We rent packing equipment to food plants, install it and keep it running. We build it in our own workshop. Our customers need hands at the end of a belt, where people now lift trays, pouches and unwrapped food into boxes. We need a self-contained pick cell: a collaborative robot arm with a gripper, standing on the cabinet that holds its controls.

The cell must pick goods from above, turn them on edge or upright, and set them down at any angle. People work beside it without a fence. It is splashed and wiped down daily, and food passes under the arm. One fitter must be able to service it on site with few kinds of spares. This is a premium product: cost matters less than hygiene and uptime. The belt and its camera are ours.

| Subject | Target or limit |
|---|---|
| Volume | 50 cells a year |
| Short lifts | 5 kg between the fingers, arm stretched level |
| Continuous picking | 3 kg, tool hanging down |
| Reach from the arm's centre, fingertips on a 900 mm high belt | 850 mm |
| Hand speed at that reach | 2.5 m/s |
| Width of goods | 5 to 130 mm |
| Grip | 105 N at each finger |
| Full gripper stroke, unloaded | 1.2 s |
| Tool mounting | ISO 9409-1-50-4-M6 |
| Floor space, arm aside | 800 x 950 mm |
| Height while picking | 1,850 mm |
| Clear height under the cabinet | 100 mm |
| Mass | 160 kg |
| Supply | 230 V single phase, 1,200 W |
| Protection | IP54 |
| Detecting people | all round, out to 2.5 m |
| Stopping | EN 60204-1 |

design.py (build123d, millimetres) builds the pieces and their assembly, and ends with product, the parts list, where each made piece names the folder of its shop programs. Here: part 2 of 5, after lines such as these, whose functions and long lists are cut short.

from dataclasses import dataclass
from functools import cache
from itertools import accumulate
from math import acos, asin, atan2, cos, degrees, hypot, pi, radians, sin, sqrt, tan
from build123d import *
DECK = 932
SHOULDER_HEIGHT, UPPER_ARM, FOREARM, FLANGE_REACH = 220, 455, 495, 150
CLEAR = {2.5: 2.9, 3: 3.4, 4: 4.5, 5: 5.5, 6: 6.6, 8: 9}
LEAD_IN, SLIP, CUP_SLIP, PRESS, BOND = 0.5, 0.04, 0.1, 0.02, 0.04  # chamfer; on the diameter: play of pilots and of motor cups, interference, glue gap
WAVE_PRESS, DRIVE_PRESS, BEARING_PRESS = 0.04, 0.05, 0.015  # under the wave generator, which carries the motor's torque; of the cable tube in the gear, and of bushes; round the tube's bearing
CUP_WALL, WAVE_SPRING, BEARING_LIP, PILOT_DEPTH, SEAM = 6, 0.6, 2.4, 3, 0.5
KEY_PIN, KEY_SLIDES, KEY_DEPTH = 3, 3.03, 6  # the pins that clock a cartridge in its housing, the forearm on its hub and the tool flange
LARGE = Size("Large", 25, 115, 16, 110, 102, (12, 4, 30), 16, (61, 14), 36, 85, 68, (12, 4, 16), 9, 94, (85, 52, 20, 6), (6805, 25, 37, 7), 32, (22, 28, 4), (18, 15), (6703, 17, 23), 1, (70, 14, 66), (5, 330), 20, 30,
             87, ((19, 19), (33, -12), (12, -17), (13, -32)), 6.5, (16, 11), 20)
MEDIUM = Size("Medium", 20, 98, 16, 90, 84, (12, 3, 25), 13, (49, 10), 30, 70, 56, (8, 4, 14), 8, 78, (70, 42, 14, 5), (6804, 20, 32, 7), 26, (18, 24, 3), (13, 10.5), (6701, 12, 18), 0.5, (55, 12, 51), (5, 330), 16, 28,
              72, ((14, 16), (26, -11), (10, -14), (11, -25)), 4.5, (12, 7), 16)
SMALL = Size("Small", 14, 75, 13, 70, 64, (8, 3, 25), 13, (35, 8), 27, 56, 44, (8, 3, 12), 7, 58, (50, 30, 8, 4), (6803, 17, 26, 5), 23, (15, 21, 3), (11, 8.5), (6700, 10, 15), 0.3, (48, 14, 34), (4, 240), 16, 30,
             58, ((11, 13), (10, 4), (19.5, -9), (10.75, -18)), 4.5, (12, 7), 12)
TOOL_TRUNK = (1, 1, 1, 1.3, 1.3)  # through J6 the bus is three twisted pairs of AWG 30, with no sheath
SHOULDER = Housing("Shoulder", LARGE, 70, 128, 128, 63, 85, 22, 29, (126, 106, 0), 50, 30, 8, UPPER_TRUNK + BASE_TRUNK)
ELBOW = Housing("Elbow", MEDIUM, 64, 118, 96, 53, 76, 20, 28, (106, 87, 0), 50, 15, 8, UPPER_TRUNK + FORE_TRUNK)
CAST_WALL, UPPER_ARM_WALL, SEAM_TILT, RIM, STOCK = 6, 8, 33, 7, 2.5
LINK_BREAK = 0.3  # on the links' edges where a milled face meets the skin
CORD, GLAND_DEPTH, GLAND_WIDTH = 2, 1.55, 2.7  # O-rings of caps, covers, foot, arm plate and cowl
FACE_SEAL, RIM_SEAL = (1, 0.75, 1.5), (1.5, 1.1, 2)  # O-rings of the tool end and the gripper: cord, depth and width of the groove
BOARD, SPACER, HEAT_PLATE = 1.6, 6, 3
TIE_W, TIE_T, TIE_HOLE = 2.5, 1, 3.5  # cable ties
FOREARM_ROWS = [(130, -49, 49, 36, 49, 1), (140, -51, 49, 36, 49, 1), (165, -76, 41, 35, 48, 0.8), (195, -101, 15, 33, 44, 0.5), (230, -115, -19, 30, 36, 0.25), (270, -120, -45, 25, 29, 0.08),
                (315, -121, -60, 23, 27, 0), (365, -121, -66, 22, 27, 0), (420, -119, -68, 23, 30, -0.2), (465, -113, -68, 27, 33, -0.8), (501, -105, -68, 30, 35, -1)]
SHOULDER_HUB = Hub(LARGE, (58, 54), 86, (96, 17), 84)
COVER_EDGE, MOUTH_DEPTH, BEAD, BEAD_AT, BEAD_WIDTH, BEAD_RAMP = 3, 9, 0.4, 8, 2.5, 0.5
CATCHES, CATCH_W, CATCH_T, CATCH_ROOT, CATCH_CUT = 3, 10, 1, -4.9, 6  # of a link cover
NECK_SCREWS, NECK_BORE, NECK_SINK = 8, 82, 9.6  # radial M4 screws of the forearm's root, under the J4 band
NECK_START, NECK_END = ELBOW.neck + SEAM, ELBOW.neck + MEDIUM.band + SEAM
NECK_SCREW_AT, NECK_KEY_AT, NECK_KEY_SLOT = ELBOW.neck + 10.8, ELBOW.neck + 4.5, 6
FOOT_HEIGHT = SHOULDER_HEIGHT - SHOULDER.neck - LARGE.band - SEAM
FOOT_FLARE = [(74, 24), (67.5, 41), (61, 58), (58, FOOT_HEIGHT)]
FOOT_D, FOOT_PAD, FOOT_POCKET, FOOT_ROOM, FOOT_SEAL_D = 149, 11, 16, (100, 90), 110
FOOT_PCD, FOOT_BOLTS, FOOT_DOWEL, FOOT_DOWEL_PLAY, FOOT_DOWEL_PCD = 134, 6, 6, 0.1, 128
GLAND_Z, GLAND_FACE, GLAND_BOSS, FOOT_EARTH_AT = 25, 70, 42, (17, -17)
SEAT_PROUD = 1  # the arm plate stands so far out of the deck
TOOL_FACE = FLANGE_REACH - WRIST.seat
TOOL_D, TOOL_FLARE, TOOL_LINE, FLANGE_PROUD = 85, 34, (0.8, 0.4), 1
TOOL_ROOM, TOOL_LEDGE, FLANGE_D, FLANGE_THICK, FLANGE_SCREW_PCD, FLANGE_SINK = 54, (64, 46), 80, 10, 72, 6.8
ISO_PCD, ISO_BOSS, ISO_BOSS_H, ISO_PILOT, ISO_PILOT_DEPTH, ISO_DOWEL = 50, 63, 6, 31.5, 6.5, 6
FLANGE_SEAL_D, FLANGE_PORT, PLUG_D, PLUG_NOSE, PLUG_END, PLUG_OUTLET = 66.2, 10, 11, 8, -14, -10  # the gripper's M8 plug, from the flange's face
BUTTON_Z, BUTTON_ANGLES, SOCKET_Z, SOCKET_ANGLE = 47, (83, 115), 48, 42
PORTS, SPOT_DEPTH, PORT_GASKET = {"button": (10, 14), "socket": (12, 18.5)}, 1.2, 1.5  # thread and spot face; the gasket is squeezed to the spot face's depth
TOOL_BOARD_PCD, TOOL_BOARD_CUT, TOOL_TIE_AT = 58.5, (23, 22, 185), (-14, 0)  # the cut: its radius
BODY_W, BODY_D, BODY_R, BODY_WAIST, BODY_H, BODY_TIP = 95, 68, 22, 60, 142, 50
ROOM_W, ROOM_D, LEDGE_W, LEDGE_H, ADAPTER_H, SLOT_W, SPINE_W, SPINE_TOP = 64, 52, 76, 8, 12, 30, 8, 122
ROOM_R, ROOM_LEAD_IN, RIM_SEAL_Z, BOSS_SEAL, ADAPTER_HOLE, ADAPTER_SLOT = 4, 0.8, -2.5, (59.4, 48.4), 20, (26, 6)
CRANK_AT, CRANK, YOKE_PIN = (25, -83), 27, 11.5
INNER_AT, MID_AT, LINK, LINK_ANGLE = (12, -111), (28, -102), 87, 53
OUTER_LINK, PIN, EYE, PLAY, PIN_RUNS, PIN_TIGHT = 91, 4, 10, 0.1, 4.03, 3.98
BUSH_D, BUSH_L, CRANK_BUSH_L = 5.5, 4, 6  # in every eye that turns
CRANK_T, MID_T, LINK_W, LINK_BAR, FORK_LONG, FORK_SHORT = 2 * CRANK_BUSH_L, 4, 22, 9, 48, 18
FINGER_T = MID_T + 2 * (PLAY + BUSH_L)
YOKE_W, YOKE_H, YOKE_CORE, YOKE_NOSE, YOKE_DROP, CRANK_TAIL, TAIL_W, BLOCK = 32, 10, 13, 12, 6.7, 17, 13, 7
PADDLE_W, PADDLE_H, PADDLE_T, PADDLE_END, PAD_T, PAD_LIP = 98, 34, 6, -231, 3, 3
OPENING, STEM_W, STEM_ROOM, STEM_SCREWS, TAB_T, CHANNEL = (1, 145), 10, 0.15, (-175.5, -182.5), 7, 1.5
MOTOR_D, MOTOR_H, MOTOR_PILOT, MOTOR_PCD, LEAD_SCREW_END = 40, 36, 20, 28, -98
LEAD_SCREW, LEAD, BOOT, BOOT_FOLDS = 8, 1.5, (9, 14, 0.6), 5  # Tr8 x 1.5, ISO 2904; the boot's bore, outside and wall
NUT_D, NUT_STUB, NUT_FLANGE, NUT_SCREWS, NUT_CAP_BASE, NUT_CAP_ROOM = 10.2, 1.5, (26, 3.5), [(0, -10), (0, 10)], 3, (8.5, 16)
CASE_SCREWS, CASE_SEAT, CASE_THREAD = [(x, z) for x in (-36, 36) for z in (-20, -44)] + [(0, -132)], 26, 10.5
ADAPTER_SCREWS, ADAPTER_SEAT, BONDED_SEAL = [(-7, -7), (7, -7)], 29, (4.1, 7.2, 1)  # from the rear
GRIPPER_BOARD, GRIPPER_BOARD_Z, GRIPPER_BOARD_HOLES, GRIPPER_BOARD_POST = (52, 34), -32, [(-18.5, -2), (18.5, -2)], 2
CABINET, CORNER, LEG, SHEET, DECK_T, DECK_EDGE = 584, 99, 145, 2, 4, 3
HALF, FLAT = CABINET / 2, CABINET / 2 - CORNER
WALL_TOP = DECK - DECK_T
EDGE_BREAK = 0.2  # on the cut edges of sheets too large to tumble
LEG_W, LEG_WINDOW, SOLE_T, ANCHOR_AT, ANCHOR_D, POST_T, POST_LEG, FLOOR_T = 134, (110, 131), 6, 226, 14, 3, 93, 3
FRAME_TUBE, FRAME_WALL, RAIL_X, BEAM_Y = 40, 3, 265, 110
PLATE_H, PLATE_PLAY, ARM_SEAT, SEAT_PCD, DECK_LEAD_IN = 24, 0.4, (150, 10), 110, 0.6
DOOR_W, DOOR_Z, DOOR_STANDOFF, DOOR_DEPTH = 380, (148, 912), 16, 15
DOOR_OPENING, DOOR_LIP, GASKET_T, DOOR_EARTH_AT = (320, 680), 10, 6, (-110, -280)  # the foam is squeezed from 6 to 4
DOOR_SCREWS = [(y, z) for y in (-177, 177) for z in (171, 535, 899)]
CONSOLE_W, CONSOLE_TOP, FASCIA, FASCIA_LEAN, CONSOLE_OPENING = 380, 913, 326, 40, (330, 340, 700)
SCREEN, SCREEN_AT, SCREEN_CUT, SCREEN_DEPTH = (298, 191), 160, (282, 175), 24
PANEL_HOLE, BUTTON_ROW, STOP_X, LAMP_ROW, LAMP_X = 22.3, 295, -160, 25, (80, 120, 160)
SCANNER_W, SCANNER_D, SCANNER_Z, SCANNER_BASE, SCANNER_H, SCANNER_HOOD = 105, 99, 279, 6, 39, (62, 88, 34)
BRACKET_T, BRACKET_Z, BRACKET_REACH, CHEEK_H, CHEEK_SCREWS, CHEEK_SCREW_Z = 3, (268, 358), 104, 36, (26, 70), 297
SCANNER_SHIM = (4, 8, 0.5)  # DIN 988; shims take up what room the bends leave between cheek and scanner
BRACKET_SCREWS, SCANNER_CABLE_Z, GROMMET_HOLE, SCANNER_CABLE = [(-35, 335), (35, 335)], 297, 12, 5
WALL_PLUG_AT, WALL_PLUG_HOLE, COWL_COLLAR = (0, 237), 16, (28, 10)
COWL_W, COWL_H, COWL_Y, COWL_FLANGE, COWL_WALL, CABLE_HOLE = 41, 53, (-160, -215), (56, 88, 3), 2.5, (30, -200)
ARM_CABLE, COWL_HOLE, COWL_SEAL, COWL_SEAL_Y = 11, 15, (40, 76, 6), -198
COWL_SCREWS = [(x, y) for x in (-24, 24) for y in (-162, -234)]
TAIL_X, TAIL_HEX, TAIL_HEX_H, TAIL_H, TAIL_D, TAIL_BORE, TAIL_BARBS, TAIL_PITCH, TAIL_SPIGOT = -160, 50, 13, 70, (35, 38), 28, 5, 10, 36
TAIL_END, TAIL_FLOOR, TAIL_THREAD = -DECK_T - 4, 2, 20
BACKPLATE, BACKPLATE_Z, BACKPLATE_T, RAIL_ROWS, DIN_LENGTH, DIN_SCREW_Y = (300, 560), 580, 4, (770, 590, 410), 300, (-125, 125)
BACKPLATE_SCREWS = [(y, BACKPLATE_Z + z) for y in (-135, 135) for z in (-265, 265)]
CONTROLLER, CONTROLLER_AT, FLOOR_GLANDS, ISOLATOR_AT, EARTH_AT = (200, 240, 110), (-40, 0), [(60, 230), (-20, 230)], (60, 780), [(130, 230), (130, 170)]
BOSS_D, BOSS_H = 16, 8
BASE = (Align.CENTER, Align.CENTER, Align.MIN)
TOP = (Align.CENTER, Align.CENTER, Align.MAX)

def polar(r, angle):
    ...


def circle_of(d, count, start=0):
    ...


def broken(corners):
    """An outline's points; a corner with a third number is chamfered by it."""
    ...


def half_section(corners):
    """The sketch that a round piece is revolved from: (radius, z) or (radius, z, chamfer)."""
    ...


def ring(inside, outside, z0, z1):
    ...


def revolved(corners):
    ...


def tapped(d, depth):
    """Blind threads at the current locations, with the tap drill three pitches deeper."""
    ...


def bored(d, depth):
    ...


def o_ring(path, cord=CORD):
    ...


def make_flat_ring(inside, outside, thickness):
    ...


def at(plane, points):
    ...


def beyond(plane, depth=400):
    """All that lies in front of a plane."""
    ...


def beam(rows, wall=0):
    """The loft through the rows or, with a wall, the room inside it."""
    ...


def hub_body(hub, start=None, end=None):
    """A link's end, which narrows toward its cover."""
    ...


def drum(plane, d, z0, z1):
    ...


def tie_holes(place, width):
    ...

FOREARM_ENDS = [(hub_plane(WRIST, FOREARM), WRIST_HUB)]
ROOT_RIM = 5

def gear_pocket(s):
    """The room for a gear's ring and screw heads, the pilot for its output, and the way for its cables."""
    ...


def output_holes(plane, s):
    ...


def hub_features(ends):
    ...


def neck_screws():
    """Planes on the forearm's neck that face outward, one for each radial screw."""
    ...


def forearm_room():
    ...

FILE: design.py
def make_forearm():
    with BuildPart() as link:
        add(beam(FOREARM_ROWS) & beyond(Plane.XY.offset(NECK_END), 500))
        edge = MEDIUM.barrel / 2 - LINK_BREAK
        revolve(half_section([(edge - 1, NECK_END - 1), (edge + 3, NECK_END - 1), (edge + 3, NECK_END + 3)]), Axis.Z, mode=Mode.SUBTRACT)
        add(drum(Plane.XY, MEDIUM.case_d, NECK_START, NECK_END))
        chamfer(link.edges().sort_by(Axis.Z)[0], LINK_BREAK)
        for plane, hub in FOREARM_ENDS:
            add(plane * hub_body(hub))
        add(forearm_room(), mode=Mode.SUBTRACT)
        hub_features(FOREARM_ENDS)
        revolve(half_section([(0, NECK_START), (NECK_BORE / 2 + LEAD_IN, NECK_START), (NECK_BORE / 2, NECK_START + LEAD_IN), (NECK_BORE / 2, NECK_END), (NECK_BORE / 2 - 4, NECK_END), (NECK_BORE / 2 - 4, NECK_END + ROOT_RIM + 0.5), (0, NECK_END + ROOT_RIM + 0.5)]), Axis.Z, mode=Mode.SUBTRACT)
        with Locations(neck_screws()):
            CounterSinkHole(CLEAR[4] / 2, NECK_SINK / 2, 6, 90)
        with Locations((MEDIUM.case_d / 2, 0, NECK_START)):
            Box(12, KEY_SLIDES, NECK_KEY_SLOT, align=BASE, mode=Mode.SUBTRACT)
    return link.part


def forearm_hub_profile():
    s, r, top = MEDIUM, (NECK_BORE - SLIP) / 2, NECK_END - ELBOW.seat
    return [(s.cable_bore / 2, s.out_z), (s.out_d / 2, s.out_z), (s.out_d / 2, NECK_START - ELBOW.seat, LEAD_IN), (r, NECK_START - ELBOW.seat, 0.3), (r, top, LEAD_IN), (r - 6, top), (r - 6, s.web_top), (s.cable_bore / 2, s.web_top, 1)]


NECK_KEY, NECK_KEY_DEPTH = Plane((NECK_BORE / 2, 0, NECK_KEY_AT - ELBOW.seat), z_dir=(1, 0, 0)), 4.5


def make_forearm_hub():
    """Bolted to the J4 gear; the forearm's root slides over it and its pin"""
    with BuildPart() as hub:
        revolve(half_section(forearm_hub_profile()), Axis.Z)
        output_holes(Plane.XY, MEDIUM)
        with Locations([Pos(0, 0, -ELBOW.seat) * plane.offset((NECK_BORE - MEDIUM.case_d) / 2).location for plane in neck_screws()]):
            tapped(4, 7.5)
        with Locations(NECK_KEY):
            bored(KEY_PIN - PRESS, NECK_KEY_DEPTH)
    return hub.part


def cover_profile(hub):
    """Its bead has a ramp on both sides, so that the cover can be levered off."""
    (d, height), r, bead = hub.cover, hub.mouth / 2 - 0.1, -BEAD_AT - BEAD_RAMP
    floor = hub.mouth / 2 - GLAND_DEPTH
    return [(0, height), (d / 2, height), (d / 2, 0, 0.5), (r, 0), (r, -1.2), (floor, -1.2), (floor, -1.2 - GLAND_WIDTH), (r, -1.2 - GLAND_WIDTH), (r, -BEAD_AT), (r + 0.1 + BEAD, bead), (r + 0.1 + BEAD, bead - 0.6),
            (r - 0.4, bead - 2.6), (r - CATCH_T, bead - 2.6), (r - CATCH_T, CATCH_ROOT), (floor - 1.5, CATCH_ROOT), (floor - 1.5, height - 4), (0, height - 4)]


def catch_gaps(hub):
    """The angles between which the skirt is cut away, along the mouth's circle."""
    half = degrees((CATCH_W + CATCH_CUT) / hub.mouth)
    return [(k * 360 / CATCHES + half, (k + 1) * 360 / CATCHES - half) for k in range(CATCHES)]


def make_link_cover(hub):
    with BuildPart() as cover:
        revolve(half_section(cover_profile(hub)), Axis.Z)
        fillet(cover.edges().filter_by(GeomType.CIRCLE).group_by(Axis.Z)[-1], COVER_EDGE)
        with BuildSketch(Plane.XY.offset(CATCH_ROOT)):
            for start, end in catch_gaps(hub):
                SlotArc(Edge.make_circle(hub.mouth / 2, start_angle=start, end_angle=end), CATCH_CUT)
        extrude(amount=-MOUTH_DEPTH, mode=Mode.SUBTRACT)
    return cover.part


FOOT_SEAT = Plane((0, 0, SHOULDER_HEIGHT - SHOULDER.seat), x_dir=(1, 0, 0), z_dir=(0, 0, -1))
FOOT_CEILING = SHOULDER_HEIGHT - SHOULDER.seat - LARGE.web_top
FOOT_HOLES, FOOT_DOWELS = circle_of(FOOT_PCD, FOOT_BOLTS), circle_of(FOOT_DOWEL_PCD, 2, 30)
GLAND_PLANE = Plane((0, -GLAND_FACE, GLAND_Z), x_dir=(1, 0, 0), z_dir=(0, -1, 0))


def foot_body(stock=0):
    """The flared bell with the connector's boss."""
    with BuildPart() as body:
        with BuildSketch(Plane.XZ):
            with BuildLine():
                flare = Spline(*FOOT_FLARE[:-1], (FOOT_FLARE[-1][0], FOOT_HEIGHT + stock))
                Polyline(flare @ 1, (0, FOOT_HEIGHT + stock), (0, -stock), (FOOT_D / 2, -stock), flare @ 0)
            make_face()
        revolve(axis=Axis.Z)
        with BuildSketch(GLAND_PLANE.offset(stock)):
            Circle(GLAND_BOSS / 2)
        extrude(amount=-20)
    return body.part


def foot_room():
    return revolved([(0, -STOCK), (FOOT_ROOM[0] / 2, -STOCK), (FOOT_ROOM[1] / 2, FOOT_CEILING - STOCK, 3), (0, FOOT_CEILING - STOCK)])


def make_foot():
    with BuildPart() as foot:
        add(foot_body())
        add(foot_room(), mode=Mode.SUBTRACT)
        add(FOOT_SEAT * revolved(gear_pocket(LARGE)), mode=Mode.SUBTRACT)
        add(drum(FOOT_SEAT, SHOULDER_HUB.mouth, LARGE.web_top, LARGE.web_top + 2 * STOCK), mode=Mode.SUBTRACT)
        output_holes(FOOT_SEAT, LARGE)
        with BuildSketch(Plane.XY.offset(FOOT_PAD)):
            with PolarLocations(FOOT_PCD / 2 + 10, FOOT_BOLTS):
                SlotCenterToCenter(20, FOOT_POCKET)
        extrude(amount=FOOT_HEIGHT, mode=Mode.SUBTRACT)
        with at(Plane.XY.offset(FOOT_PAD), FOOT_HOLES):
            bored(CLEAR[8], FOOT_PAD)
        with at(Plane.XY.offset(9), FOOT_DOWELS):
            bored(FOOT_DOWEL + FOOT_DOWEL_PLAY, 9)
        revolve(ring(FOOT_SEAL_D - GLAND_WIDTH, FOOT_SEAL_D + GLAND_WIDTH, 0, GLAND_DEPTH), Axis.Z, mode=Mode.SUBTRACT)
        add(beyond(GLAND_PLANE), mode=Mode.SUBTRACT)
        with Locations(GLAND_PLANE):
            bored(20, 26)
        with at(GLAND_PLANE, [FOOT_EARTH_AT]):
            tapped(4, 11)
    return foot.part


# ---------------------------------------------------------------- tool end
FLANGE_BACK = TOOL_FACE - FLANGE_THICK
FLANGE_SCREWS, ISO_HOLES, ISO_DOWEL_AT = circle_of(FLANGE_SCREW_PCD, 6, 10), circle_of(ISO_PCD, 4, 45), (ISO_PCD / 2, 0)
FLANGE_RIM, FLANGE_KEY_AT = TOOL_FACE - ISO_BOSS_H, polar(FLANGE_SCREW_PCD / 2, 340)
TOOL_BOARD_HOLES = [polar(TOOL_BOARD_PCD / 2, angle) for angle in (0, 205, 285)]


def tool_port(angle, z):
    x, y = polar(TOOL_D / 2, angle)
    return Plane((x, y, z), z_dir=(x, y, 0))


TOOL_PORTS = [*[("button", angle, BUTTON_Z) for angle in BUTTON_ANGLES], ("socket", SOCKET_ANGLE, SOCKET_Z)]
TOOL_FLARE_R = (TOOL_FLARE - SMALL.band - SEAM) ** 2 / (TOOL_D - SMALL.barrel) + (TOOL_D - SMALL.barrel) / 4


def tool_body_profile():
    """Its first stretch is the flare's arc."""
    s, top = SMALL, TOOL_FACE - FLANGE_PROUD
    first, r = s.band + SEAM, s.case_d / 2 + 0.5
    return [(s.barrel / 2, first), (TOOL_D / 2, TOOL_FLARE), (TOOL_D / 2, top, 1), (FLANGE_D / 2, top, LEAD_IN), (FLANGE_D / 2, FLANGE_BACK), (TOOL_LEDGE[0] / 2, FLANGE_BACK, 0.3),
            (TOOL_LEDGE[0] / 2, TOOL_LEDGE[1]), (TOOL_ROOM / 2, TOOL_LEDGE[1]), (TOOL_ROOM / 2, s.web_top), (s.cable_bore / 2, s.web_top, 1),
            (s.cable_bore / 2, s.out_z), (s.out_d / 2, s.out_z), (s.out_d / 2, s.pocket_floor, LEAD_IN), (r, s.pocket_floor), (r, first)]


def make_tool_body():
    with BuildPart() as body:
        with BuildSketch(Plane.XZ):
            with BuildLine():
                start, *rest = broken(tool_body_profile())
                RadiusArc(start, rest[0], -TOOL_FLARE_R)
                Polyline(*rest, start)
            make_face()
        revolve(axis=Axis.Z)
        revolve(ring(TOOL_D - 2 * TOOL_LINE[1], TOOL_D + 1, TOOL_FLARE, TOOL_FLARE + TOOL_LINE[0]), Axis.Z, mode=Mode.SUBTRACT)
        output_holes(Plane.XY, SMALL)
        with at(Plane.XY.offset(FLANGE_BACK), FLANGE_SCREWS):
            tapped(3, 7)
        with at(Plane.XY.offset(FLANGE_BACK), [FLANGE_KEY_AT]):
            bored(KEY_PIN - PRESS, KEY_DEPTH)
        with at(Plane.XY.offset(TOOL_LEDGE[1]), TOOL_BOARD_HOLES):
            tapped(2.5, 5.5)
        for kind, angle, z in TOOL_PORTS:
            with Locations(tool_port(angle, z)):
                bored(PORTS[kind][0], 18)
                bored(PORTS[kind][1], SPOT_DEPTH)
    return body.part


def flange_profile(hole=FLANGE_PORT):
    r, boss, floor = (FLANGE_D - SLIP) / 2, (ISO_BOSS - PRESS) / 2, TOOL_FACE - ISO_PILOT_DEPTH
    return [(hole / 2, FLANGE_BACK), (r, FLANGE_BACK, LEAD_IN), (r, FLANGE_RIM), (boss, FLANGE_RIM), (boss, TOOL_FACE, LEAD_IN), (ISO_PILOT / 2, TOOL_FACE, LEAD_IN), (ISO_PILOT / 2, floor), (hole / 2, floor)]


def make_tool_flange():
    """ISO 9409-1-50-4-M6: 63 h8 outside and 31.5 H7 inside, both free for 6. Its O-ring lies inside its screws, and its middle is tapped M10 x 1 for the gripper's socket"""
    face, rim = Plane.XY.offset(TOOL_FACE), Plane.XY.offset(FLANGE_RIM)
    with BuildPart() as flange:
        revolve(half_section(flange_profile()), Axis.Z)
        revolve(ring(FLANGE_SEAL_D - FACE_SEAL[2], FLANGE_SEAL_D + FACE_SEAL[2], FLANGE_BACK, FLANGE_BACK + FACE_SEAL[1]), Axis.Z, mode=Mode.SUBTRACT)
        with at(rim, FLANGE_SCREWS):
            CounterSinkHole(CLEAR[3] / 2, FLANGE_SINK / 2, FLANGE_THICK, 90)
        with at(rim, [FLANGE_KEY_AT]):
            bored(KEY_SLIDES, FLANGE_THICK)
        with at(face, ISO_HOLES):
            bored(6, FLANGE_THICK)
        with at(face, [ISO_DOWEL_AT]):
            bored(ISO_DOWEL, FLANGE_THICK)
    return flange.part


def tool_board_outline():
    """Cut back where the buttons and the socket stand in and the trunks come up"""
    r, first, last = TOOL_BOARD_CUT
    with BuildSketch() as sketch:
        Circle(TOOL_LEDGE[0] / 2 - 0.3)
        SlotArc(Edge.make_circle(r + 6, start_angle=first + 12, end_angle=last - 12), 12, mode=Mode.SUBTRACT)
    return sketch.sketch


def make_tool_board():
    with BuildPart() as board:
        extrude(tool_board_outline(), BOARD)
        with Locations(TOOL_BOARD_HOLES):
            Hole(1.35)
        with Locations(tie_holes(TOOL_TIE_AT, sum(TOOL_TRUNK))):
            Hole(TIE_HOLE / 2)
    return board.part


def plug_nose(more=0):
    """The nose of the flange's socket with its snap bead, from the flange's face down to its thread."""
    r = PLUG_NOSE / 2 + more
    return [(0, 0), (r, 0), (r, -1.5), (r + 0.4, -2.7), (r + 0.4, -3), (r, -3), (r, 1.5 - ISO_PILOT_DEPTH)]


def make_flange_socket():
    """Screwed in from behind, with its lead on; z = 0 is the flange's face"""
    r, nose = FLANGE_PORT / 2, plug_nose()
    with BuildPart() as socket:
        revolve(half_section([*nose, (r, nose[-1][1], 0.3), (r, -FLANGE_THICK), (0, -FLANGE_THICK)]), Axis.Z)
        with BuildSketch(Plane.XY.offset(-FLANGE_THICK)):
            RegularPolygon(13 / 2, 6, major_radius=False)
        extrude(amount=-3)
    return socket.part


def make_gripper_plug():
    """Its lead leaves to the side, in the adapter's slot"""
    nose = plug_nose(0.03)
    with BuildPart() as plug:
        revolve(half_section([*nose, (PLUG_D / 2, nose[-1][1], 0.3), (PLUG_D / 2, -PLUG_END, 1), (0, -PLUG_END)]), Axis.Z)
        add(drum(Plane((0, 0, -PLUG_OUTLET), z_dir=(-1, 0, 0)), 5, 0, PLUG_D))
    return plug.part


def make_port_gasket(kind):
    return make_flat_ring(PORTS[kind][0], PORTS[kind][1] - 0.5, PORT_GASKET)


def make_tool_button():
    return revolved([(0, -14), (5, -14), (5, 0), (6.8, 0), (6.8, 1.6, 0.6), (5, 1.6), (5, 1), (4.4, 1), (4.4, 2.2, 0.5), (0, 2.2)])


def make_tool_socket():
    return revolved([(0, -14), (6, -14), (6, 0), (9, 0), (9, 2), (12.5, 2), (12.5, 8.5, 2), (0, 8.5)])


# ---------------------------------------------------------------- gripper
def link_end(pivot, angle=LINK_ANGLE):
    return pivot[0] + LINK * sin(radians(angle)), pivot[1] - LINK * cos(radians(angle))


def heading(a, b):
    return degrees(atan2(b[1] - a[1], b[0] - a[0]))


def crank_angle(angle):
    """Where the outer link holds the crank when the parallel links stand at this angle from plumb."""
    knuckle = link_end(MID_AT, angle)
    far = hypot(knuckle[0] - CRANK_AT[0], knuckle[1] - CRANK_AT[1])
    return heading(CRANK_AT, knuckle) + degrees(acos((CRANK**2 + far**2 - OUTER_LINK**2) / (2 * CRANK * far)))


WRIST_PIN, KNUCKLE = link_end(INNER_AT), link_end(MID_AT)
CRANK_OPEN = crank_angle(LINK_ANGLE)
CRANK_PIN = tuple(a + b for a, b in zip(CRANK_AT, polar(CRANK, CRANK_OPEN)))
YOKE_Z = CRANK_AT[1] - YOKE_DROP
TAIL_ANGLE = heading(CRANK_AT, (YOKE_PIN, YOKE_Z)) - CRANK_OPEN
LINK_SHUT = degrees(asin(sin(radians(LINK_ANGLE)) - (OPENING[1] - OPENING[0]) / 2 / LINK))
YOKE_TRAVEL = YOKE_DROP - (CRANK_AT[0] - YOKE_PIN) * tan(radians(crank_angle(LINK_SHUT) + TAIL_ANGLE))
PADDLE_X = OPENING[1] / 2 + PAD_LIP + PAD_T
BOSSES = [(CRANK_AT, CRANK_T), (MID_AT, MID_T), (INNER_AT, LINK_W)]
PIN_LENGTH, MOTOR_FACE = 40, LEDGE_H - BODY_WAIST


def both(point):
    return [point, (-point[0], point[1])]


def half_outline():
    with BuildSketch() as sketch:
        Polygon((BODY_W / 2, 0), (-BODY_W / 2, 0), (-BODY_W / 2, -BODY_WAIST), (-BODY_TIP / 2, -BODY_H), (BODY_TIP / 2, -BODY_H), (BODY_W / 2, -BODY_WAIST), align=None)
    return sketch.sketch


def room_section(more=0):
    """Across the motor's room; the adapter's O-ring follows its corners."""
    with BuildSketch() as sketch:
        RectangleRounded(ROOM_W + 2 * more, ROOM_D + 2 * more, ROOM_R + more)
    return sketch.sketch


def motor_ledge():
    with BuildSketch() as sketch:
        with Locations((0, LEDGE_H / 2 - BODY_WAIST)):
            SlotOverall(LEDGE_W, LEDGE_H)
    return sketch.sketch


def link_slot():
    """It runs up into the ledge's round ends, which so leave no knife edge over the cranks."""
    with BuildSketch() as sketch:
        with Locations((0, -BODY_WAIST)):
            Rectangle(BODY_W + 30, BODY_H - BODY_WAIST + 15, align=(Align.CENTER, Align.MAX))
        with Locations((0, LEDGE_H - BODY_WAIST)):
            RectangleRounded(LEDGE_W, 4 * LEDGE_H, LEDGE_H / 2, align=(Align.CENTER, Align.MAX))
        with Locations((0, -SPINE_TOP)):
            RectangleRounded(SPINE_W, 2 * BODY_H, SPINE_W / 2 - 0.5, align=(Align.CENTER, Align.MAX), mode=Mode.SUBTRACT)
    return sketch.sketch


def pin_depth(rear):
    """The pins are pressed home in the rear half."""
    return PIN_LENGTH / 2 + (not rear)

def make_gripper_half(rear):
    """Split face at z = 0, the body below it; y is the gripper's z. The screws go in from the rear."""
    with BuildPart() as half:
        with BuildSketch(Plane.XZ):
            RectangleRounded(BODY_W, BODY_D, BODY_R)
        extrude(amount=BODY_H)
        extrude(half_outline(), -BODY_D, dir=(0, 0, 1), mode=Mode.INTERSECT)
        extrude(Plane.XZ * room_section(), BODY_WAIST - LEDGE_H / 2, dir=(0, -1, 0), mode=Mode.SUBTRACT)
        loft([Plane.XZ * room_section(ROOM_LEAD_IN), Plane.XZ.offset(ROOM_LEAD_IN) * room_section()], ruled=True, mode=Mode.SUBTRACT)
        extrude(motor_ledge(), -ROOM_D / 2, dir=(0, 0, 1), mode=Mode.SUBTRACT)
        extrude(link_slot(), -SLOT_W / 2, dir=(0, 0, 1), mode=Mode.SUBTRACT)
        for pivot, width in BOSSES:
            with at(Plane.XY.offset(-SLOT_W / 2), both(pivot)):
                Cylinder(EYE / 2 - 0.5, (SLOT_W - width) / 2 - PLAY, align=BASE)
            with at(Plane.XY.offset(-width / 2 - PLAY), both(pivot)):
                CounterSinkHole((PIN_TIGHT if rear else PIN_RUNS) / 2, PIN / 2 + LEAD_IN, pin_depth(rear) - width / 2 - PLAY, 90)
        if rear:
            with at(Plane.XY, CASE_SCREWS):
                bored(CLEAR[3], BODY_D)
            with at(Plane.XY.offset(-CASE_SEAT), CASE_SCREWS):
                bored(6, BODY_D)
            with at(Plane.XY, ADAPTER_SCREWS):
                bored(CLEAR[4], BODY_D)
            with at(Plane.XY.offset(-ADAPTER_SEAT), ADAPTER_SCREWS):
                bored(8, BODY_D)
            with at(Plane.XY.offset(-ROOM_D / 2), [(x, GRIPPER_BOARD_Z + z) for x, z in GRIPPER_BOARD_HOLES]):
                Cylinder(2.75, GRIPPER_BOARD_POST, align=BASE)
                with Locations((0, 0, GRIPPER_BOARD_POST)):
                    tapped(2.5, 5.5)
        else:
            with at(Plane.XY, CASE_SCREWS):
                tapped(3, CASE_THREAD)
    return half.part


ADAPTER_BACK, ADAPTER_THREAD = Plane((0, ROOM_D / 2, 0), x_dir=(-1, 0, 0), z_dir=(0, 1, 0)), 10
ADAPTER_PILOT = ISO_PILOT_DEPTH - 1


def adapter_outline(more=0):
    """Its screws draw the gripper's rear half onto its back; it has play at the front and at both ends."""
    with BuildSketch() as sketch:
        with Locations((0, PLAY / 2)):
            RectangleRounded(ROOM_W - 2 * PLAY + 2 * more, ROOM_D - PLAY + 2 * more, ROOM_R + more)
    return sketch.sketch


def boss_seal_outline(more=0):
    """On the flange's boss, outside all of its holes."""
    with BuildSketch() as sketch:
        Circle(BOSS_SEAL[0] / 2 + more)
        Rectangle(ROOM_W, BOSS_SEAL[1] + 2 * more, mode=Mode.INTERSECT)
        fillet(sketch.vertices().filter_by(lambda v: abs(v.Y) > 1), ROOM_R + more)
    return sketch.sketch


def make_gripper_adapter():
    """Fits ISO 9409-1-50-4-M6; the closed gripper slides over it and its O-ring up to the flange, and two screws from outside hold it"""
    (_, face_depth, face_width), (_, rim_depth, rim_width) = FACE_SEAL, RIM_SEAL
    with BuildPart() as adapter:
        extrude(adapter_outline(), -ADAPTER_H, dir=(0, 0, 1))
        chamfer(adapter.edges().group_by(Axis.Z)[0], 1)
        Cylinder((ISO_PILOT - SLIP) / 2, ADAPTER_PILOT, align=BASE)
        chamfer(adapter.edges().sort_by(Axis.Z)[-1], LEAD_IN)
        extrude(Plane.XY.offset(RIM_SEAL_Z) * (room_section(1) - room_section(-rim_depth)), rim_width / 2, both=True, mode=Mode.SUBTRACT)
        extrude(boss_seal_outline(face_width / 2) - boss_seal_outline(-face_width / 2), -face_depth, dir=(0, 0, 1), mode=Mode.SUBTRACT)
        Hole(ADAPTER_HOLE / 2)
        with BuildSketch(Plane.XY.offset(-ADAPTER_H)):
            with Locations((-ADAPTER_SLOT[0] / 2, 0)):
                SlotCenterToCenter(*ADAPTER_SLOT)
        extrude(amount=ADAPTER_SLOT[1], mode=Mode.SUBTRACT)
        with at(Plane.XY, ISO_HOLES):
            bored(CLEAR[6], ADAPTER_H)
        with at(Plane.XY.offset(-6), ISO_HOLES):
            bored(11, ADAPTER_H)
        with at(Plane.XY, [ISO_DOWEL_AT]):
            bored(ISO_DOWEL - PRESS, ADAPTER_H)
        with at(ADAPTER_BACK, ADAPTER_SCREWS):
            tapped(4, ADAPTER_THREAD)
    return adapter.part


def make_boss_seal():
    return o_ring(boss_seal_outline().wire(), FACE_SEAL[0])


def make_adapter_seal():
    return o_ring(room_section(-RIM_SEAL[1] / 2).wire(), RIM_SEAL[0])


MOTOR_HOLES = circle_of(MOTOR_PCD, 4, 45)


def make_motor_plate():
    with BuildPart() as plate:
        Box(LEDGE_W - LEDGE_H - 2 * PLAY, ROOM_D, LEDGE_H - PLAY / 2, align=TOP)
        Hole(MOTOR_PILOT / 2)
        with at(Plane.XY, MOTOR_HOLES):
            bored(CLEAR[3], LEDGE_H)
    return plate.part


def make_gripper_motor():
    pilot = (MOTOR_PILOT - SLIP) / 2
    with BuildPart() as motor:
        revolve(half_section([(0, MOTOR_H), (MOTOR_D / 2 - 1, MOTOR_H, 1), (MOTOR_D / 2 - 1, 14), (MOTOR_D / 2, 14), (MOTOR_D / 2, 0), (pilot, 0), (pilot, -5, LEAD_IN), (4.05, -5), (4.05, 6), (5.05, 6), (5.05, 9), (0, 9)]), Axis.Z)
        with at(Plane.XY.offset(6), MOTOR_HOLES):
            bored(3, 6)
    return motor.part


def make_lead_screw():
    r = LEAD_SCREW / 2
    return revolved([(0, 8.95), (r + 1, 8.95), (r + 1, 6.05), (r, 6.05), (r, LEAD_SCREW_END - MOTOR_FACE, 0.8), (0, LEAD_SCREW_END - MOTOR_FACE)])


def make_screw_boot():
    """Its collar sits in the motor plate, and its foot presses on the yoke"""
    (root, crest, wall), collar = (BOOT[0] / 2, BOOT[1] / 2, BOOT[2]), MOTOR_PILOT / 2 + 0.1
    top, foot = PLAY / 2 - LEDGE_H, YOKE_Z + YOKE_H / 2 - MOTOR_FACE - 0.3
    levels = [top + (foot + 1.5 - top) * k / (2 * BOOT_FOLDS) for k in range(2 * BOOT_FOLDS + 1)]
    folds = [((root, crest - 2 * wall)[k % 2], z) for k, z in enumerate(levels)]
    return revolved([(root, top + 2.5), *folds, (root, foot), (YOKE_CORE / 2, foot), (YOKE_CORE / 2, foot + 1), *[(r + 2 * wall, z) for r, z in folds[::-1]], (collar, top), (collar, top + 2.5, LEAD_IN)])


def yoke_forks():
    with BuildSketch() as sketch:
        with Locations(both((YOKE_CORE / 2 + 10, 0))):
            RectangleRounded(20, CRANK_T + 1, 1.5)
    return sketch.sketch


def make_yoke():
    """It sits on the nut's flange, and has a fork for each crank's tail"""
    with BuildPart() as yoke:
        Box(YOKE_W, SLOT_W - 2 * PLAY, YOKE_H)
        extrude(yoke_forks(), YOKE_H, both=True, mode=Mode.SUBTRACT)
        Hole((NUT_D + PLAY) / 2)
        with Locations(NUT_SCREWS):
            Hole(3 / 2)
        with at(Plane.XZ, both((YOKE_PIN, 0))):
            Cylinder(PIN_TIGHT / 2, SLOT_W, mode=Mode.SUBTRACT)
    return yoke.part


NUT_SEAT = YOKE_Z - YOKE_H / 2 - NUT_FLANGE[1]
NUT_TOP, NUT_CAP_H = NUT_FLANGE[1] + YOKE_H, SPINE_TOP + NUT_SEAT


def nut_flange():
    with BuildSketch() as sketch:
        Circle(NUT_FLANGE[0] / 2)
        Rectangle(YOKE_NOSE, NUT_FLANGE[0] + 1, mode=Mode.INTERSECT)
    return sketch.sketch


def make_lead_nut():
    """Its flange has two flats, and stands on z = 0"""
    with BuildPart() as nut:
        revolve(half_section([(0, -NUT_STUB), (NUT_D / 2, -NUT_STUB, 0.3), (NUT_D / 2, NUT_TOP, LEAD_IN), (0, NUT_TOP)]), Axis.Z)
        extrude(nut_flange(), NUT_FLANGE[1], dir=(0, 0, 1))
        Hole(LEAD_SCREW / 2)
        with Locations(NUT_SCREWS):
            Hole(CLEAR[3] / 2)
    return nut.part


def make_nut_cap():
    """It keeps the screw's end and its grease in, and stands on the spine when the jaws are open"""
    with BuildPart() as cap:
        extrude(nut_flange(), -NUT_CAP_BASE, dir=(0, 0, 1))
        Cylinder(YOKE_NOSE / 2, NUT_CAP_H, align=TOP)
        bored(*NUT_CAP_ROOM)
        bored(NUT_D + PLAY, NUT_STUB + 0.5)
        with Locations(NUT_SCREWS):
            Hole(CLEAR[3] / 2)
    return cap.part


def block_outline():
    with BuildSketch() as sketch:
        RectangleRounded(BLOCK, BLOCK, 1)
    return sketch.sketch


def make_slide_block():
    """It turns on the yoke's pin and slides in the crank's tail, with 20 MPa at full grip"""
    with BuildPart() as block:
        extrude(block_outline(), CRANK_T / 2, both=True)
        Hole(PIN_RUNS / 2)
    return block.part


def make_pivot_bush(length):
    """As it is before it is pressed in, which closes its bore to the running fit"""
    bore, outside = (PIN_RUNS + DRIVE_PRESS) / 2, (BUSH_D + DRIVE_PRESS) / 2
    return revolved([(bore, -length / 2, 0.3), (outside, -length / 2, 0.3), (outside, length / 2, 0.3), (bore, length / 2, 0.3)])


def crank_outline():
    with BuildSketch() as sketch:
        with Locations(Rot(0, 0, TAIL_ANGLE)):
            Rectangle(CRANK_TAIL, TAIL_W, align=(Align.MIN, Align.CENTER))
        fillet(sketch.vertices().sort_by_distance((0, 0, 0))[-2:], 2)
        Circle(TAIL_W / 2)
        with Locations((CRANK / 2, 0)):
            SlotCenterToCenter(CRANK, EYE)
        offset(amount=3.2)
        offset(amount=-3.2)
        with Locations(Rot(0, 0, TAIL_ANGLE) * Pos(CRANK_AT[0] - YOKE_PIN + 1.5, 0)):
            SlotCenterToCenter(10, BLOCK + PLAY, mode=Mode.SUBTRACT)
    return sketch.sketch


def make_crank():
    with BuildPart() as crank:
        extrude(crank_outline(), CRANK_T / 2, both=True)
        with Locations((0, 0), (CRANK, 0)):
            Hole(BUSH_D / 2)
    return crank.part


def bar_outline(length):
    with BuildSketch() as sketch:
        with Locations((length / 2, 0)):
            SlotCenterToCenter(length, LINK_BAR)
    return sketch.sketch


def link_forks(length, forks):
    """Seen across the link: (end, width, depth) for each fork."""
    with BuildSketch() as sketch:
        for end, width, depth in forks:
            with Locations((end * length, 0)):
                SlotOverall(2 * depth, width + 2 * PLAY)
    return sketch.sketch


LINKS = {"Inner link": (LINK, LINK_W, (BUSH_D, PIN_TIGHT), [(1, FINGER_T, FORK_SHORT)]),
         "Outer link": (OUTER_LINK, LINK_W, (PIN_TIGHT, PIN_TIGHT), [(0, CRANK_T, FORK_SHORT), (1, FINGER_T, FORK_LONG)]),
         "Middle link": (LINK, MID_T, (BUSH_D, BUSH_D), [])}


def make_link(name):
    length, width, eyes, forks = LINKS[name]
    with BuildPart() as link:
        extrude(bar_outline(length), width / 2, both=True)
        for x, d in zip((0, length), eyes):
            with Locations((x, 0)):
                Hole(d / 2)
        if forks:
            extrude(Plane.XZ * link_forks(length, forks), EYE, both=True, mode=Mode.SUBTRACT)
    return link.part


TAB_X, TAB_END, FINGER_SLOT = PADDLE_X + PADDLE_T, STEM_SCREWS[-1] - 3.5, KNUCKLE[1] - 5.4


def finger_outline():
    """In the gripper's own x and z: two eyes, and the tab whose channel takes the paddle's stem."""
    with BuildSketch() as sketch:
        with Locations(Pos((Vector(WRIST_PIN) + Vector(KNUCKLE)) / 2) * Rot(0, 0, heading(WRIST_PIN, KNUCKLE))):
            SlotCenterToCenter((Vector(KNUCKLE) - Vector(WRIST_PIN)).length, EYE)
        with Locations((TAB_X - CHANNEL, TAB_END)):
            Rectangle(TAB_T + CHANNEL, WRIST_PIN[1] + 2 - TAB_END, align=(Align.MIN, Align.MIN))
        offset(amount=2.2)
        offset(amount=-2.2)
    return sketch.sketch


def make_finger():
    with BuildPart() as finger:
        extrude(finger_outline(), FINGER_T / 2, both=True)
        with Locations(WRIST_PIN, KNUCKLE):
            Hole(BUSH_D / 2)
        with BuildSketch(Plane.YZ.offset(TAB_X)):
            with Locations((TAB_END, 0)):
                SlotCenterToCenter(2 * (STEM_SCREWS[0] - TAB_END), STEM_W + STEM_ROOM)
        extrude(amount=-EYE, mode=Mode.SUBTRACT)
        with Locations((KNUCKLE[0], FINGER_SLOT)):
            Box(60, 20, MID_T + 2 * PLAY, align=(Align.CENTER, Align.MIN, Align.CENTER), mode=Mode.SUBTRACT)
        with at(Plane.YZ.offset(TAB_X + TAB_T), [(z, 0) for z in STEM_SCREWS]):
            bored(CLEAR[3], TAB_T)
    return finger.part


def paddle_outline():
    with BuildSketch() as sketch:
        with Locations((0, PADDLE_END)):
            Rectangle(PADDLE_W, PADDLE_H, align=(Align.CENTER, Align.MIN))
            Rectangle(STEM_W, STEM_SCREWS[0] - PADDLE_END, align=(Align.CENTER, Align.MIN))
        with Locations((0, STEM_SCREWS[0])):
            Circle(STEM_W / 2)
        fillet([v for v in sketch.vertices() if abs(v.X) < STEM_W and PADDLE_END + 1 < v.Y < TAB_END], 3.2)
    return sketch.sketch


PADDLE_BEVEL = 4


def make_paddle():
    """The pad's face at z = 0; y is the gripper's z."""
    with BuildPart() as paddle:
        extrude(paddle_outline(), PADDLE_T)
        chamfer(paddle.edges().filter_by(Axis.X).group_by(Axis.Y)[0].sort_by(Axis.Z)[-1], PADDLE_BEVEL)
        with Locations([(0, z) for z in STEM_SCREWS]):
            Hole(3 / 2)
    return paddle.part


PAD_SECTION = [(0, 0), (0, -PAD_T - PAD_LIP), (2, -PAD_T - PAD_LIP), (8, -PAD_T), (PADDLE_H, -PAD_T), (PADDLE_H, 0)]


def make_pad():
    with BuildPart() as pad:
        with BuildSketch(Plane.YZ):
            Polygon(*PAD_SECTION, align=None)
        extrude(amount=PADDLE_W / 2, both=True)
    return pad.part


def make_gripper_board():
    with BuildPart() as board:
        with BuildSketch():
            RectangleRounded(*GRIPPER_BOARD, 2)
            with Locations(GRIPPER_BOARD_HOLES):
                Circle(1.35, mode=Mode.SUBTRACT)
        extrude(amount=BOARD)
    return board.part


# ---------------------------------------------------------------- cabinet
PLAN = [(-FLAT, HALF), (-HALF, FLAT), (-HALF, -FLAT), (-FLAT, -HALF), (FLAT, -HALF), (HALF, -FLAT), (HALF, FLAT), (FLAT, HALF)]
BUTT = 0.85  # the shells stop short of the two corners where they are welded together
FRONT_PATH, REAR_PATH = ([broken([(*p, BUTT) for p in PLAN])[2 * first + 1], *(PLAN * 2)[first + 1 : last], broken([(*p, BUTT) for p in PLAN])[2 * last % 16]] for first, last in ((0, 5), (5, 8)))
DOOR_MIDDLE = sum(DOOR_SCREWS[k][1] for k in (0, 2)) / 2


def folded(path, t):
    """The section of a bent sheet: its outside follows the path and turns left, with an inside radius of one thickness."""
    path = [Vector(p) for p in path]
    inward = [(b - a).normalized().rotate(Axis.Z, 90) for a, b in zip(path, path[1:])]
    inside = [p + (a + b) * (t / (1 + a.dot(b))) for p, a, b in zip(path, inward[:1] + inward, inward + inward[-1:])]
    with BuildSketch() as sketch:
        with BuildLine():
            FilletPolyline(path, radius=2 * t)
            FilletPolyline(inside, radius=t)
            Line(path[0], inside[0])
            Line(path[-1], inside[-1])
        make_face()
    return sketch.sketch


def cut_edges(sheet, t):
    """On both faces of a sheet. Round holes stay sharp, for what is clinched or sealed in them."""
    across = lambda edge: abs(edge.length - t) < 0.001
    return [edge for face in sheet.faces() if face.edges().filter_by(across) for edge in face.edges() if not across(edge) and not edge.is_closed]


def wall_plane(k):
    """The outside of the wall that starts at corner k of the plan: x along it from its middle, y up from the floor."""
    a, b = Vector(PLAN[k]), Vector(PLAN[(k + 1) % 8])
    return Plane((a + b) / 2, x_dir=b - a, z_dir=(b - a).rotate(Axis.Z, -90))


DOOR_WALL, CONSOLE_WALL, BACKPLATE_WALL, REAR_WALL, SCANNER_WALLS = 1, 3, 5, 7, (0, 2, 4, 6)
STANDOFF_HOLE, STANDOFF_FLOOR, CLINCH_HOLE = 8.7, 3, 6.4


def wall_cutouts(k):
    with BuildSketch() as sketch:
        if k % 2 == 0:
            with Locations((0, SOLE_T)):
                Rectangle(*LEG_WINDOW, align=(Align.CENTER, Align.MIN))
        if k == DOOR_WALL:
            with Locations((0, DOOR_MIDDLE)):
                RectangleRounded(*DOOR_OPENING, 12)
        if k == CONSOLE_WALL:
            with Locations((0, CONSOLE_OPENING[2])):
                RectangleRounded(*CONSOLE_OPENING[:2], 12)
        holes = {DOOR_WALL: [(p, STANDOFF_HOLE) for p in DOOR_SCREWS], BACKPLATE_WALL: [(p, STANDOFF_HOLE) for p in BACKPLATE_SCREWS], REAR_WALL: [(ISOLATOR_AT, PANEL_HOLE)]}.get(k, [])
        if k in SCANNER_WALLS:
            holes = [(p, CLINCH_HOLE) for p in BRACKET_SCREWS] + [((0, SCANNER_CABLE_Z), GROMMET_HOLE), (WALL_PLUG_AT, WALL_PLUG_HOLE)]
        for place, d in holes:
            with Locations(place):
                Circle(d / 2, mode=Mode.ADD)
    return sketch.sketch


def make_shell(first, path):
    """Walls and corner faces; each corner face runs on down as the front of a leg."""
    with BuildPart() as shell:
        extrude(Plane.XY.offset(LEG) * folded(path, SHEET), WALL_TOP - LEG, dir=(0, 0, 1))
        for k in range(first, first + len(path) - 1):
            if k % 2 == 0:
                with Locations(wall_plane(k)):
                    Box(LEG_W, LEG, SHEET, align=(Align.CENTER, Align.MIN, Align.MAX))
            extrude(wall_plane(k) * wall_cutouts(k), SHEET, dir=-wall_plane(k).z_dir, mode=Mode.SUBTRACT)
        chamfer(cut_edges(shell, SHEET), EDGE_BREAK)
    return shell.part


POST_PATH = [(FLAT, FLAT + POST_LEG), (FLAT, FLAT), (FLAT + POST_LEG, FLAT)]
POST_CABLE = (FLAT + 35, SCANNER_CABLE_Z + 60)


def make_post():
    """Closes a corner into a three-sided column, from the floor to the deck."""
    with BuildPart() as post:
        extrude(folded(POST_PATH, POST_T), WALL_TOP, dir=(0, 0, 1))
        with at(Plane.XZ.offset(-FLAT), [POST_CABLE]):
            bored(GROMMET_HOLE, POST_T)
        chamfer(cut_edges(post, POST_T), EDGE_BREAK)
    return post.part


def sole_outline():
    near, far = FLAT + POST_T, HALF - SHEET * sqrt(2) - POST_T
    with BuildSketch() as sketch:
        Polygon(*broken([(near, near, POST_T + 1), (far, near), (near, far)]), align=None)
        with Locations((ANCHOR_AT, ANCHOR_AT)):
            Circle(ANCHOR_D / 2, mode=Mode.SUBTRACT)  # M12 floor anchor
    return sketch.sketch


def make_sole():
    with BuildPart() as sole:
        extrude(sole_outline(), SOLE_T)
    return sole.part


def floor_outline():
    with BuildSketch() as sketch:
        Rectangle(CABINET - 2 * SHEET, 2 * FLAT)
        Rectangle(2 * FLAT, CABINET - 2 * SHEET)
        chamfer([v for v in sketch.vertices() if max(abs(v.X), abs(v.Y)) > FLAT + 1], 4)
        fillet([v for v in sketch.vertices() if max(abs(v.X), abs(v.Y)) < FLAT + 1], 2 * POST_T)
        with Locations(FLOOR_GLANDS):
            Circle(20.5 / 2, mode=Mode.SUBTRACT)
    return sketch.sketch


def make_floor():
    with BuildPart() as floor:
        extrude(floor_outline(), FLOOR_T)
    return floor.part


def make_weld_boss():
    """Gives an M5 screw its full thread, with no hole through the sheet"""
    with BuildPart() as boss:
        Cylinder(BOSS_D / 2, BOSS_H, align=BASE)
        Hole(5 / 2)
    return boss.part


FRAME_LENGTHS = {"Rail": 2 * FLAT, "Cross beam": 2 * RAIL_X - FRAME_TUBE}


def make_frame_tube(name):
    with BuildPart() as tube:
        with BuildSketch(Plane.YZ):
            RectangleRounded(FRAME_TUBE, FRAME_TUBE, FRAME_WALL + 1)
            RectangleRounded(FRAME_TUBE - 2 * FRAME_WALL, FRAME_TUBE - 2 * FRAME_WALL, 1, mode=Mode.SUBTRACT)
        extrude(amount=FRAME_LENGTHS[name] / 2, both=True)
    return tube.part


PLATE_THREAD, PLATE_DOWEL, SEAT_THREAD, SEAT_SCREWS = 17, 16, 12, circle_of(SEAT_PCD, 6)
SEAT_TOP, DECK_HOLE, PLATE_SEAL_Z = DECK + SEAT_PROUD - PLATE_H, FOOT_D + PLATE_PLAY, PLATE_H - SEAT_PROUD - (DECK_T + DECK_LEAD_IN) / 2
PLATE_GROOVE = DECK_HOLE - 2 * GLAND_DEPTH, PLATE_SEAL_Z - GLAND_WIDTH / 2, PLATE_SEAL_Z + GLAND_WIDTH / 2


def seat_outline():
    """Welded between the cross beams"""
    with BuildSketch() as sketch:
        Rectangle(ARM_SEAT[0], 2 * BEAM_Y - FRAME_TUBE)
        with Locations(SEAT_SCREWS):
            Circle(CLEAR[8] / 2, mode=Mode.SUBTRACT)
    return sketch.sketch


def make_arm_seat():
    with BuildPart() as seat:
        extrude(seat_outline(), ARM_SEAT[1])
    return seat.part


def arm_plate_profile():
    return [(0, 0), (FOOT_D / 2, 0, 1), (FOOT_D / 2, PLATE_H, 0.3), (0, PLATE_H)]


def make_arm_plate():
    """Finished on the lathe and never welded: it drops through the deck onto its seat, and is bolted from inside. Its holes are blind, so that no water runs down them"""
    with BuildPart() as plate:
        revolve(half_section(arm_plate_profile()), Axis.Z)
        revolve(ring(PLATE_GROOVE[0], DECK_HOLE, *PLATE_GROOVE[1:]), Axis.Z, mode=Mode.SUBTRACT)
        with at(Plane.XY.offset(PLATE_H), FOOT_HOLES):
            tapped(8, PLATE_THREAD)
        with at(Plane.XY.offset(PLATE_H), FOOT_DOWELS):
            bored(FOOT_DOWEL - PRESS, PLATE_DOWEL)
        with at(-Plane.XY, SEAT_SCREWS):
            tapped(8, SEAT_THREAD)
    return plate.part


def deck_outline():
    with BuildSketch() as sketch:
        Polygon(*PLAN, align=None)
        fillet(sketch.vertices(), 2 * SHEET)
        for places, d in (([(0, 0)], DECK_HOLE), ([(0, CABLE_HOLE[1])], CABLE_HOLE[0]), ([(TAIL_X, 0)], TAIL_SPIGOT + 0.4)):
            with Locations(places):
                Circle(d / 2, mode=Mode.SUBTRACT)
    return sketch.sketch


def make_deck():
    with BuildPart() as deck:
        extrude(deck_outline(), DECK_T, dir=(0, 0, 1))
        fillet(deck.faces().sort_by(Axis.Z)[-1].outer_wire().edges(), DECK_EDGE)
        chamfer(deck.faces().sort_by(Axis.Z)[-1].inner_wires().sort_by(SortBy.LENGTH)[-1].edges(), DECK_LEAD_IN)  # for the arm plate's O-ring
        with Locations(COWL_SCREWS):
            Hole(3 / 2)
    return deck.part


DOOR_H = DOOR_Z[1] - DOOR_Z[0]
DOOR_HOLES = [(y, z - sum(DOOR_Z) / 2) for y, z in DOOR_SCREWS]
DOOR_GAP = 2 * SHEET + 0.2


def make_service_panel():
    """A shallow tray: outer face at z = 0, four flanges below it."""
    with BuildPart() as panel:
        for turn, across, along in ((0, DOOR_W, DOOR_H), (90, DOOR_H, DOOR_W)):
            section = folded([(across / 2, -DOOR_DEPTH), (across / 2, 0), (-across / 2, 0), (-across / 2, -DOOR_DEPTH)], SHEET)
            with BuildPart() as channel:
                extrude(Rot(0, 0, turn) * Plane.XZ.location * section, along / 2 - DOOR_GAP, both=True)
                chamfer(cut_edges(channel, SHEET), EDGE_BREAK)
        with Locations(DOOR_HOLES):
            Hole(CLEAR[6] / 2)
    return panel.part


LIP_LENGTHS = {"Lip upright": DOOR_OPENING[1] + 2 * DOOR_LIP, "Lip sill": DOOR_OPENING[0]}


def make_lip(name):
    """Square bar round the service opening, for the gasket to close on"""
    with BuildPart() as bar:
        Box(LIP_LENGTHS[name], DOOR_LIP, DOOR_LIP)
    return bar.part


def gasket_outline():
    """It lies inside the panel's screws and open corners"""
    with BuildSketch() as sketch:
        RectangleRounded(*[side + 2 * DOOR_LIP for side in DOOR_OPENING], 2)
        RectangleRounded(*DOOR_OPENING, 2, mode=Mode.SUBTRACT)
    return sketch.sketch


def make_panel_gasket():
    with BuildPart() as gasket:
        extrude(gasket_outline(), GASKET_T)
    return gasket.part


DOWN_FASCIA = Vector(0, -sin(radians(FASCIA_LEAN)), -cos(radians(FASCIA_LEAN)))
FASCIA_PLANE = Plane((0, -HALF, CONSOLE_TOP), x_dir=(1, 0, 0), z_dir=DOWN_FASCIA.rotate(Axis.X, -90))
APRON_PLANE = Plane(FASCIA_PLANE.origin + DOWN_FASCIA * FASCIA, x_dir=(1, 0, 0), z_dir=DOWN_FASCIA)
APRON = FASCIA * tan(radians(FASCIA_LEAN))
FASCIA_START, APRON_END = SHEET / tan(radians(FASCIA_LEAN)), APRON - SHEET * tan(radians(FASCIA_LEAN))
CONSOLE_SIDE = Plane(FASCIA_PLANE.origin, x_dir=DOWN_FASCIA, z_dir=(1, 0, 0))  # x down the fascia, y into the console


def fascia_cutouts():
    with BuildSketch() as sketch:
        with Locations((0, -SCREEN_AT)):
            RectangleRounded(*SCREEN_CUT, 2)
        with Locations((STOP_X, -BUTTON_ROW), (0, -BUTTON_ROW)):
            Circle(PANEL_HOLE / 2)
    return sketch.sketch


def make_console():
    with BuildPart() as console:
        extrude(CONSOLE_SIDE * folded([(FASCIA_START, 0), (FASCIA, 0), (FASCIA, APRON_END)], SHEET), CONSOLE_W / 2, both=True)
        extrude(FASCIA_PLANE * fascia_cutouts(), SHEET, dir=-FASCIA_PLANE.z_dir, mode=Mode.SUBTRACT)
        with at(APRON_PLANE, [(x, -LAMP_ROW) for x in LAMP_X]):
            bored(PANEL_HOLE, SHEET)
        chamfer(cut_edges(console, SHEET), EDGE_BREAK)
    return console.part


def cheek_outline():
    with BuildSketch() as sketch:
        Polygon((FASCIA_START, SHEET), (FASCIA - SHEET, SHEET), (FASCIA - SHEET, APRON_END), align=None)
        fillet(sketch.vertices().group_by(Axis.X)[-1].sort_by(Axis.Y)[0], SHEET)
    return sketch.sketch


def make_cheek():
    with BuildPart() as cheek:
        extrude(cheek_outline(), SHEET / 2, both=True)
    return cheek.part


BRACKET_W, ROOF_W = SCANNER_W + 2 * (SCANNER_SHIM[2] + BRACKET_T), SCANNER_W - 2 * BRACKET_T


def make_scanner_bracket():
    """As it sits on its wall: a back, two cheeks for the scanner, and a roof over it."""
    with BuildPart() as bracket:
        extrude(Plane.YZ * folded([(BRACKET_Z[0], 0), (BRACKET_Z[1], 0), (BRACKET_Z[1], BRACKET_REACH)], BRACKET_T), ROOF_W / 2 - 1, both=True)
        cheeks = folded([(-BRACKET_W / 2, BRACKET_REACH), (-BRACKET_W / 2, 0), (BRACKET_W / 2, 0), (BRACKET_W / 2, BRACKET_REACH)], BRACKET_T)
        extrude(Plane.XZ.offset(-SCANNER_Z) * cheeks, CHEEK_H, dir=(0, 1, 0))
        with at(Plane.XY.offset(BRACKET_T), BRACKET_SCREWS):
            bored(CLEAR[5], BRACKET_T)
        with at(Plane.XY.offset(BRACKET_T), [(0, SCANNER_CABLE_Z)]):
            bored(GROMMET_HOLE, BRACKET_T)
        with at(Plane.YZ, [(CHEEK_SCREW_Z, out) for out in CHEEK_SCREWS]):
            Cylinder(CLEAR[4] / 2, 2 * BRACKET_W, mode=Mode.SUBTRACT)
    return bracket.part


def cowl_body(less):
    """A tunnel that ends in a quarter sphere."""
    r, spring = COWL_W / 2 - less, COWL_H - COWL_W / 2
    with BuildPart() as body:
        with BuildSketch(Plane.XZ.offset(-COWL_Y[1])) as side:
            with BuildLine():
                Polyline((0, spring + r), (0, 0), (r, 0), (r, spring))
                RadiusArc((r, spring), (0, spring + r), -r)
            make_face()
        revolve(axis=Axis((0, COWL_Y[1], 0), (0, 0, -1)), revolution_arc=180)
        extrude(body.faces().sort_by(Axis.Y)[-1], COWL_Y[0] - COWL_Y[1] - less, dir=(0, 1, 0))
    return body.part


def cowl_seal_outline(more=0):
    with BuildSketch() as sketch:
        with Locations((0, COWL_SEAL_Y)):
            RectangleRounded(COWL_SEAL[0] + 2 * more, COWL_SEAL[1] + 2 * more, COWL_SEAL[2] + more)
    return sketch.sketch


def make_cowl_seal():
    return o_ring(cowl_seal_outline().wire())


COWL_END = Plane((0, COWL_Y[0], GLAND_Z + SEAT_PROUD), x_dir=(-1, 0, 0), z_dir=(0, 1, 0))


def make_cowl():
    with BuildPart() as cowl:
        with BuildSketch():
            with Locations((0, (COWL_SCREWS[0][1] + COWL_SCREWS[1][1]) / 2)):
                RectangleRounded(*COWL_FLANGE[:2], 4)
            with Locations(COWL_SCREWS):
                Circle(CLEAR[3] / 2, mode=Mode.SUBTRACT)
        extrude(amount=COWL_FLANGE[2])
        add(cowl_body(0))
        add(cowl_body(COWL_WALL), mode=Mode.SUBTRACT)
        extrude(cowl_seal_outline(GLAND_WIDTH / 2) - cowl_seal_outline(-GLAND_WIDTH / 2), GLAND_DEPTH, dir=(0, 0, 1), mode=Mode.SUBTRACT)
        with Locations(COWL_END):
            bored(COWL_HOLE, COWL_WALL + 1)
    return cowl.part


def tail_profile(hole=TAIL_THREAD):
    root, crest = (d / 2 for d in TAIL_D)
    barbs = [p for k in range(TAIL_BARBS) for z in [TAIL_H - 7 - k * TAIL_PITCH] for p in ((root, z + 7), (crest, z + 1), (crest, z), (root, z))]
    corner = TAIL_HEX / sqrt(3) + 0.1
    return [(TAIL_BORE / 2, TAIL_H, 1), *barbs, (root, TAIL_HEX_H), (corner, TAIL_HEX_H), (corner, 0), (TAIL_SPIGOT / 2, 0), (TAIL_SPIGOT / 2, TAIL_END, 1),
            (hole / 2, TAIL_END), (hole / 2, TAIL_FLOOR), (TAIL_BORE / 2, TAIL_FLOOR)]


def tail_hexagon():
    with BuildSketch() as sketch:
        RegularPolygon(TAIL_HEX / 2, 6, major_radius=False)
    return sketch.sketch


def make_hose_tail():
    """For 38 mm conduit; its floor is tapped M20 x 1.5 for the camera's socket."""
    with BuildPart() as tail:
        revolve(half_section(tail_profile()), Axis.Z)
        extrude(tail_hexagon(), TAIL_H, both=True, mode=Mode.INTERSECT)
    return tail.part


DIN_SCREWS = [(y, z) for z in RAIL_ROWS for y in DIN_SCREW_Y]


def backplate_outline():
    with BuildSketch() as sketch:
        with Locations((0, BACKPLATE_Z)):
            RectangleRounded(*BACKPLATE, 5)
        with Locations(BACKPLATE_SCREWS):
            Circle(CLEAR[6] / 2, mode=Mode.SUBTRACT)
    return sketch.sketch


def make_backplate():
    with BuildPart() as plate:
        extrude(backplate_outline(), BACKPLATE_T)
        with Locations(DIN_SCREWS):
            Hole(4 / 2)
    return plate.part


# ---------------------------------------------------------------- bought units of the cabinet
DIN_W, DIN_H = 35, 7.5  # EN 60715
UNIT_GAP, END_CLAMP = 5, (8, 46, 30)

# On the rails: row, width, height, depth, grams, finish, what it is
RAIL_UNITS = {
    "Breaker": (0, 36, 90, 70, 230, "white plastic", "two-pole circuit breaker 230 V 10 A"),
    "Mains filter": (0, 45, 90, 70, 420, "zinc steel", "mains filter 230 V 10 A"),
    "Drive supply": (0, 110, 125, 150, 2470, "aluminium", "power supply 230 V to 48 V 20 A, 30 A peak"),
    "Logic supply": (0, 63, 125, 114, 1000, "aluminium", "power supply 230 V to 24 V 10 A"),
    "Drive breaker": (1, 18, 90, 70, 120, "white plastic", "DC circuit breaker 60 V 16 A, one pole and return"),
    "Shunt regulator": (1, 36, 110, 100, 650, "aluminium", "shunt regulator 48 V 200 W with resistor"),
    "Second contactor": (1, 45, 80, 90, 380, "dark grey plastic", "DC contactor 48 V 32 A with mirror contact, coil 24 V"),
    "First contactor": (1, 45, 80, 90, 380, "dark grey plastic", "DC contactor 48 V 32 A with mirror contact, coil 24 V"),
    "Safety controller": (1, 45, 100, 115, 330, "yellow plastic", "two-channel safety controller 24 V with 16 inputs, and instant and 0.5 s delayed outputs"),
    "Terminal block": (1, 70, 60, 48, 260, "grey plastic", "terminal block 24 V with a 2 or 4 A fuse in each way, 0 V and earth"),
    "Vision computer": (2, 75, 150, 150, 2300, "black paint", "fanless vision computer 24 V 60 W, 16 GB"),
    "Network switch": (2, 42, 110, 80, 310, "dark grey paint", "Ethernet switch 24 V"),
    "Signal module": (2, 56, 100, 70, 190, "green plastic", "Modbus relay module 24 V: four contacts, button and conveyor encoder inputs"),
    "Stirring fan": (2, 80, 80, 40, 210, "black plastic", "rail-mounted fan 24 V 3 W"),
}
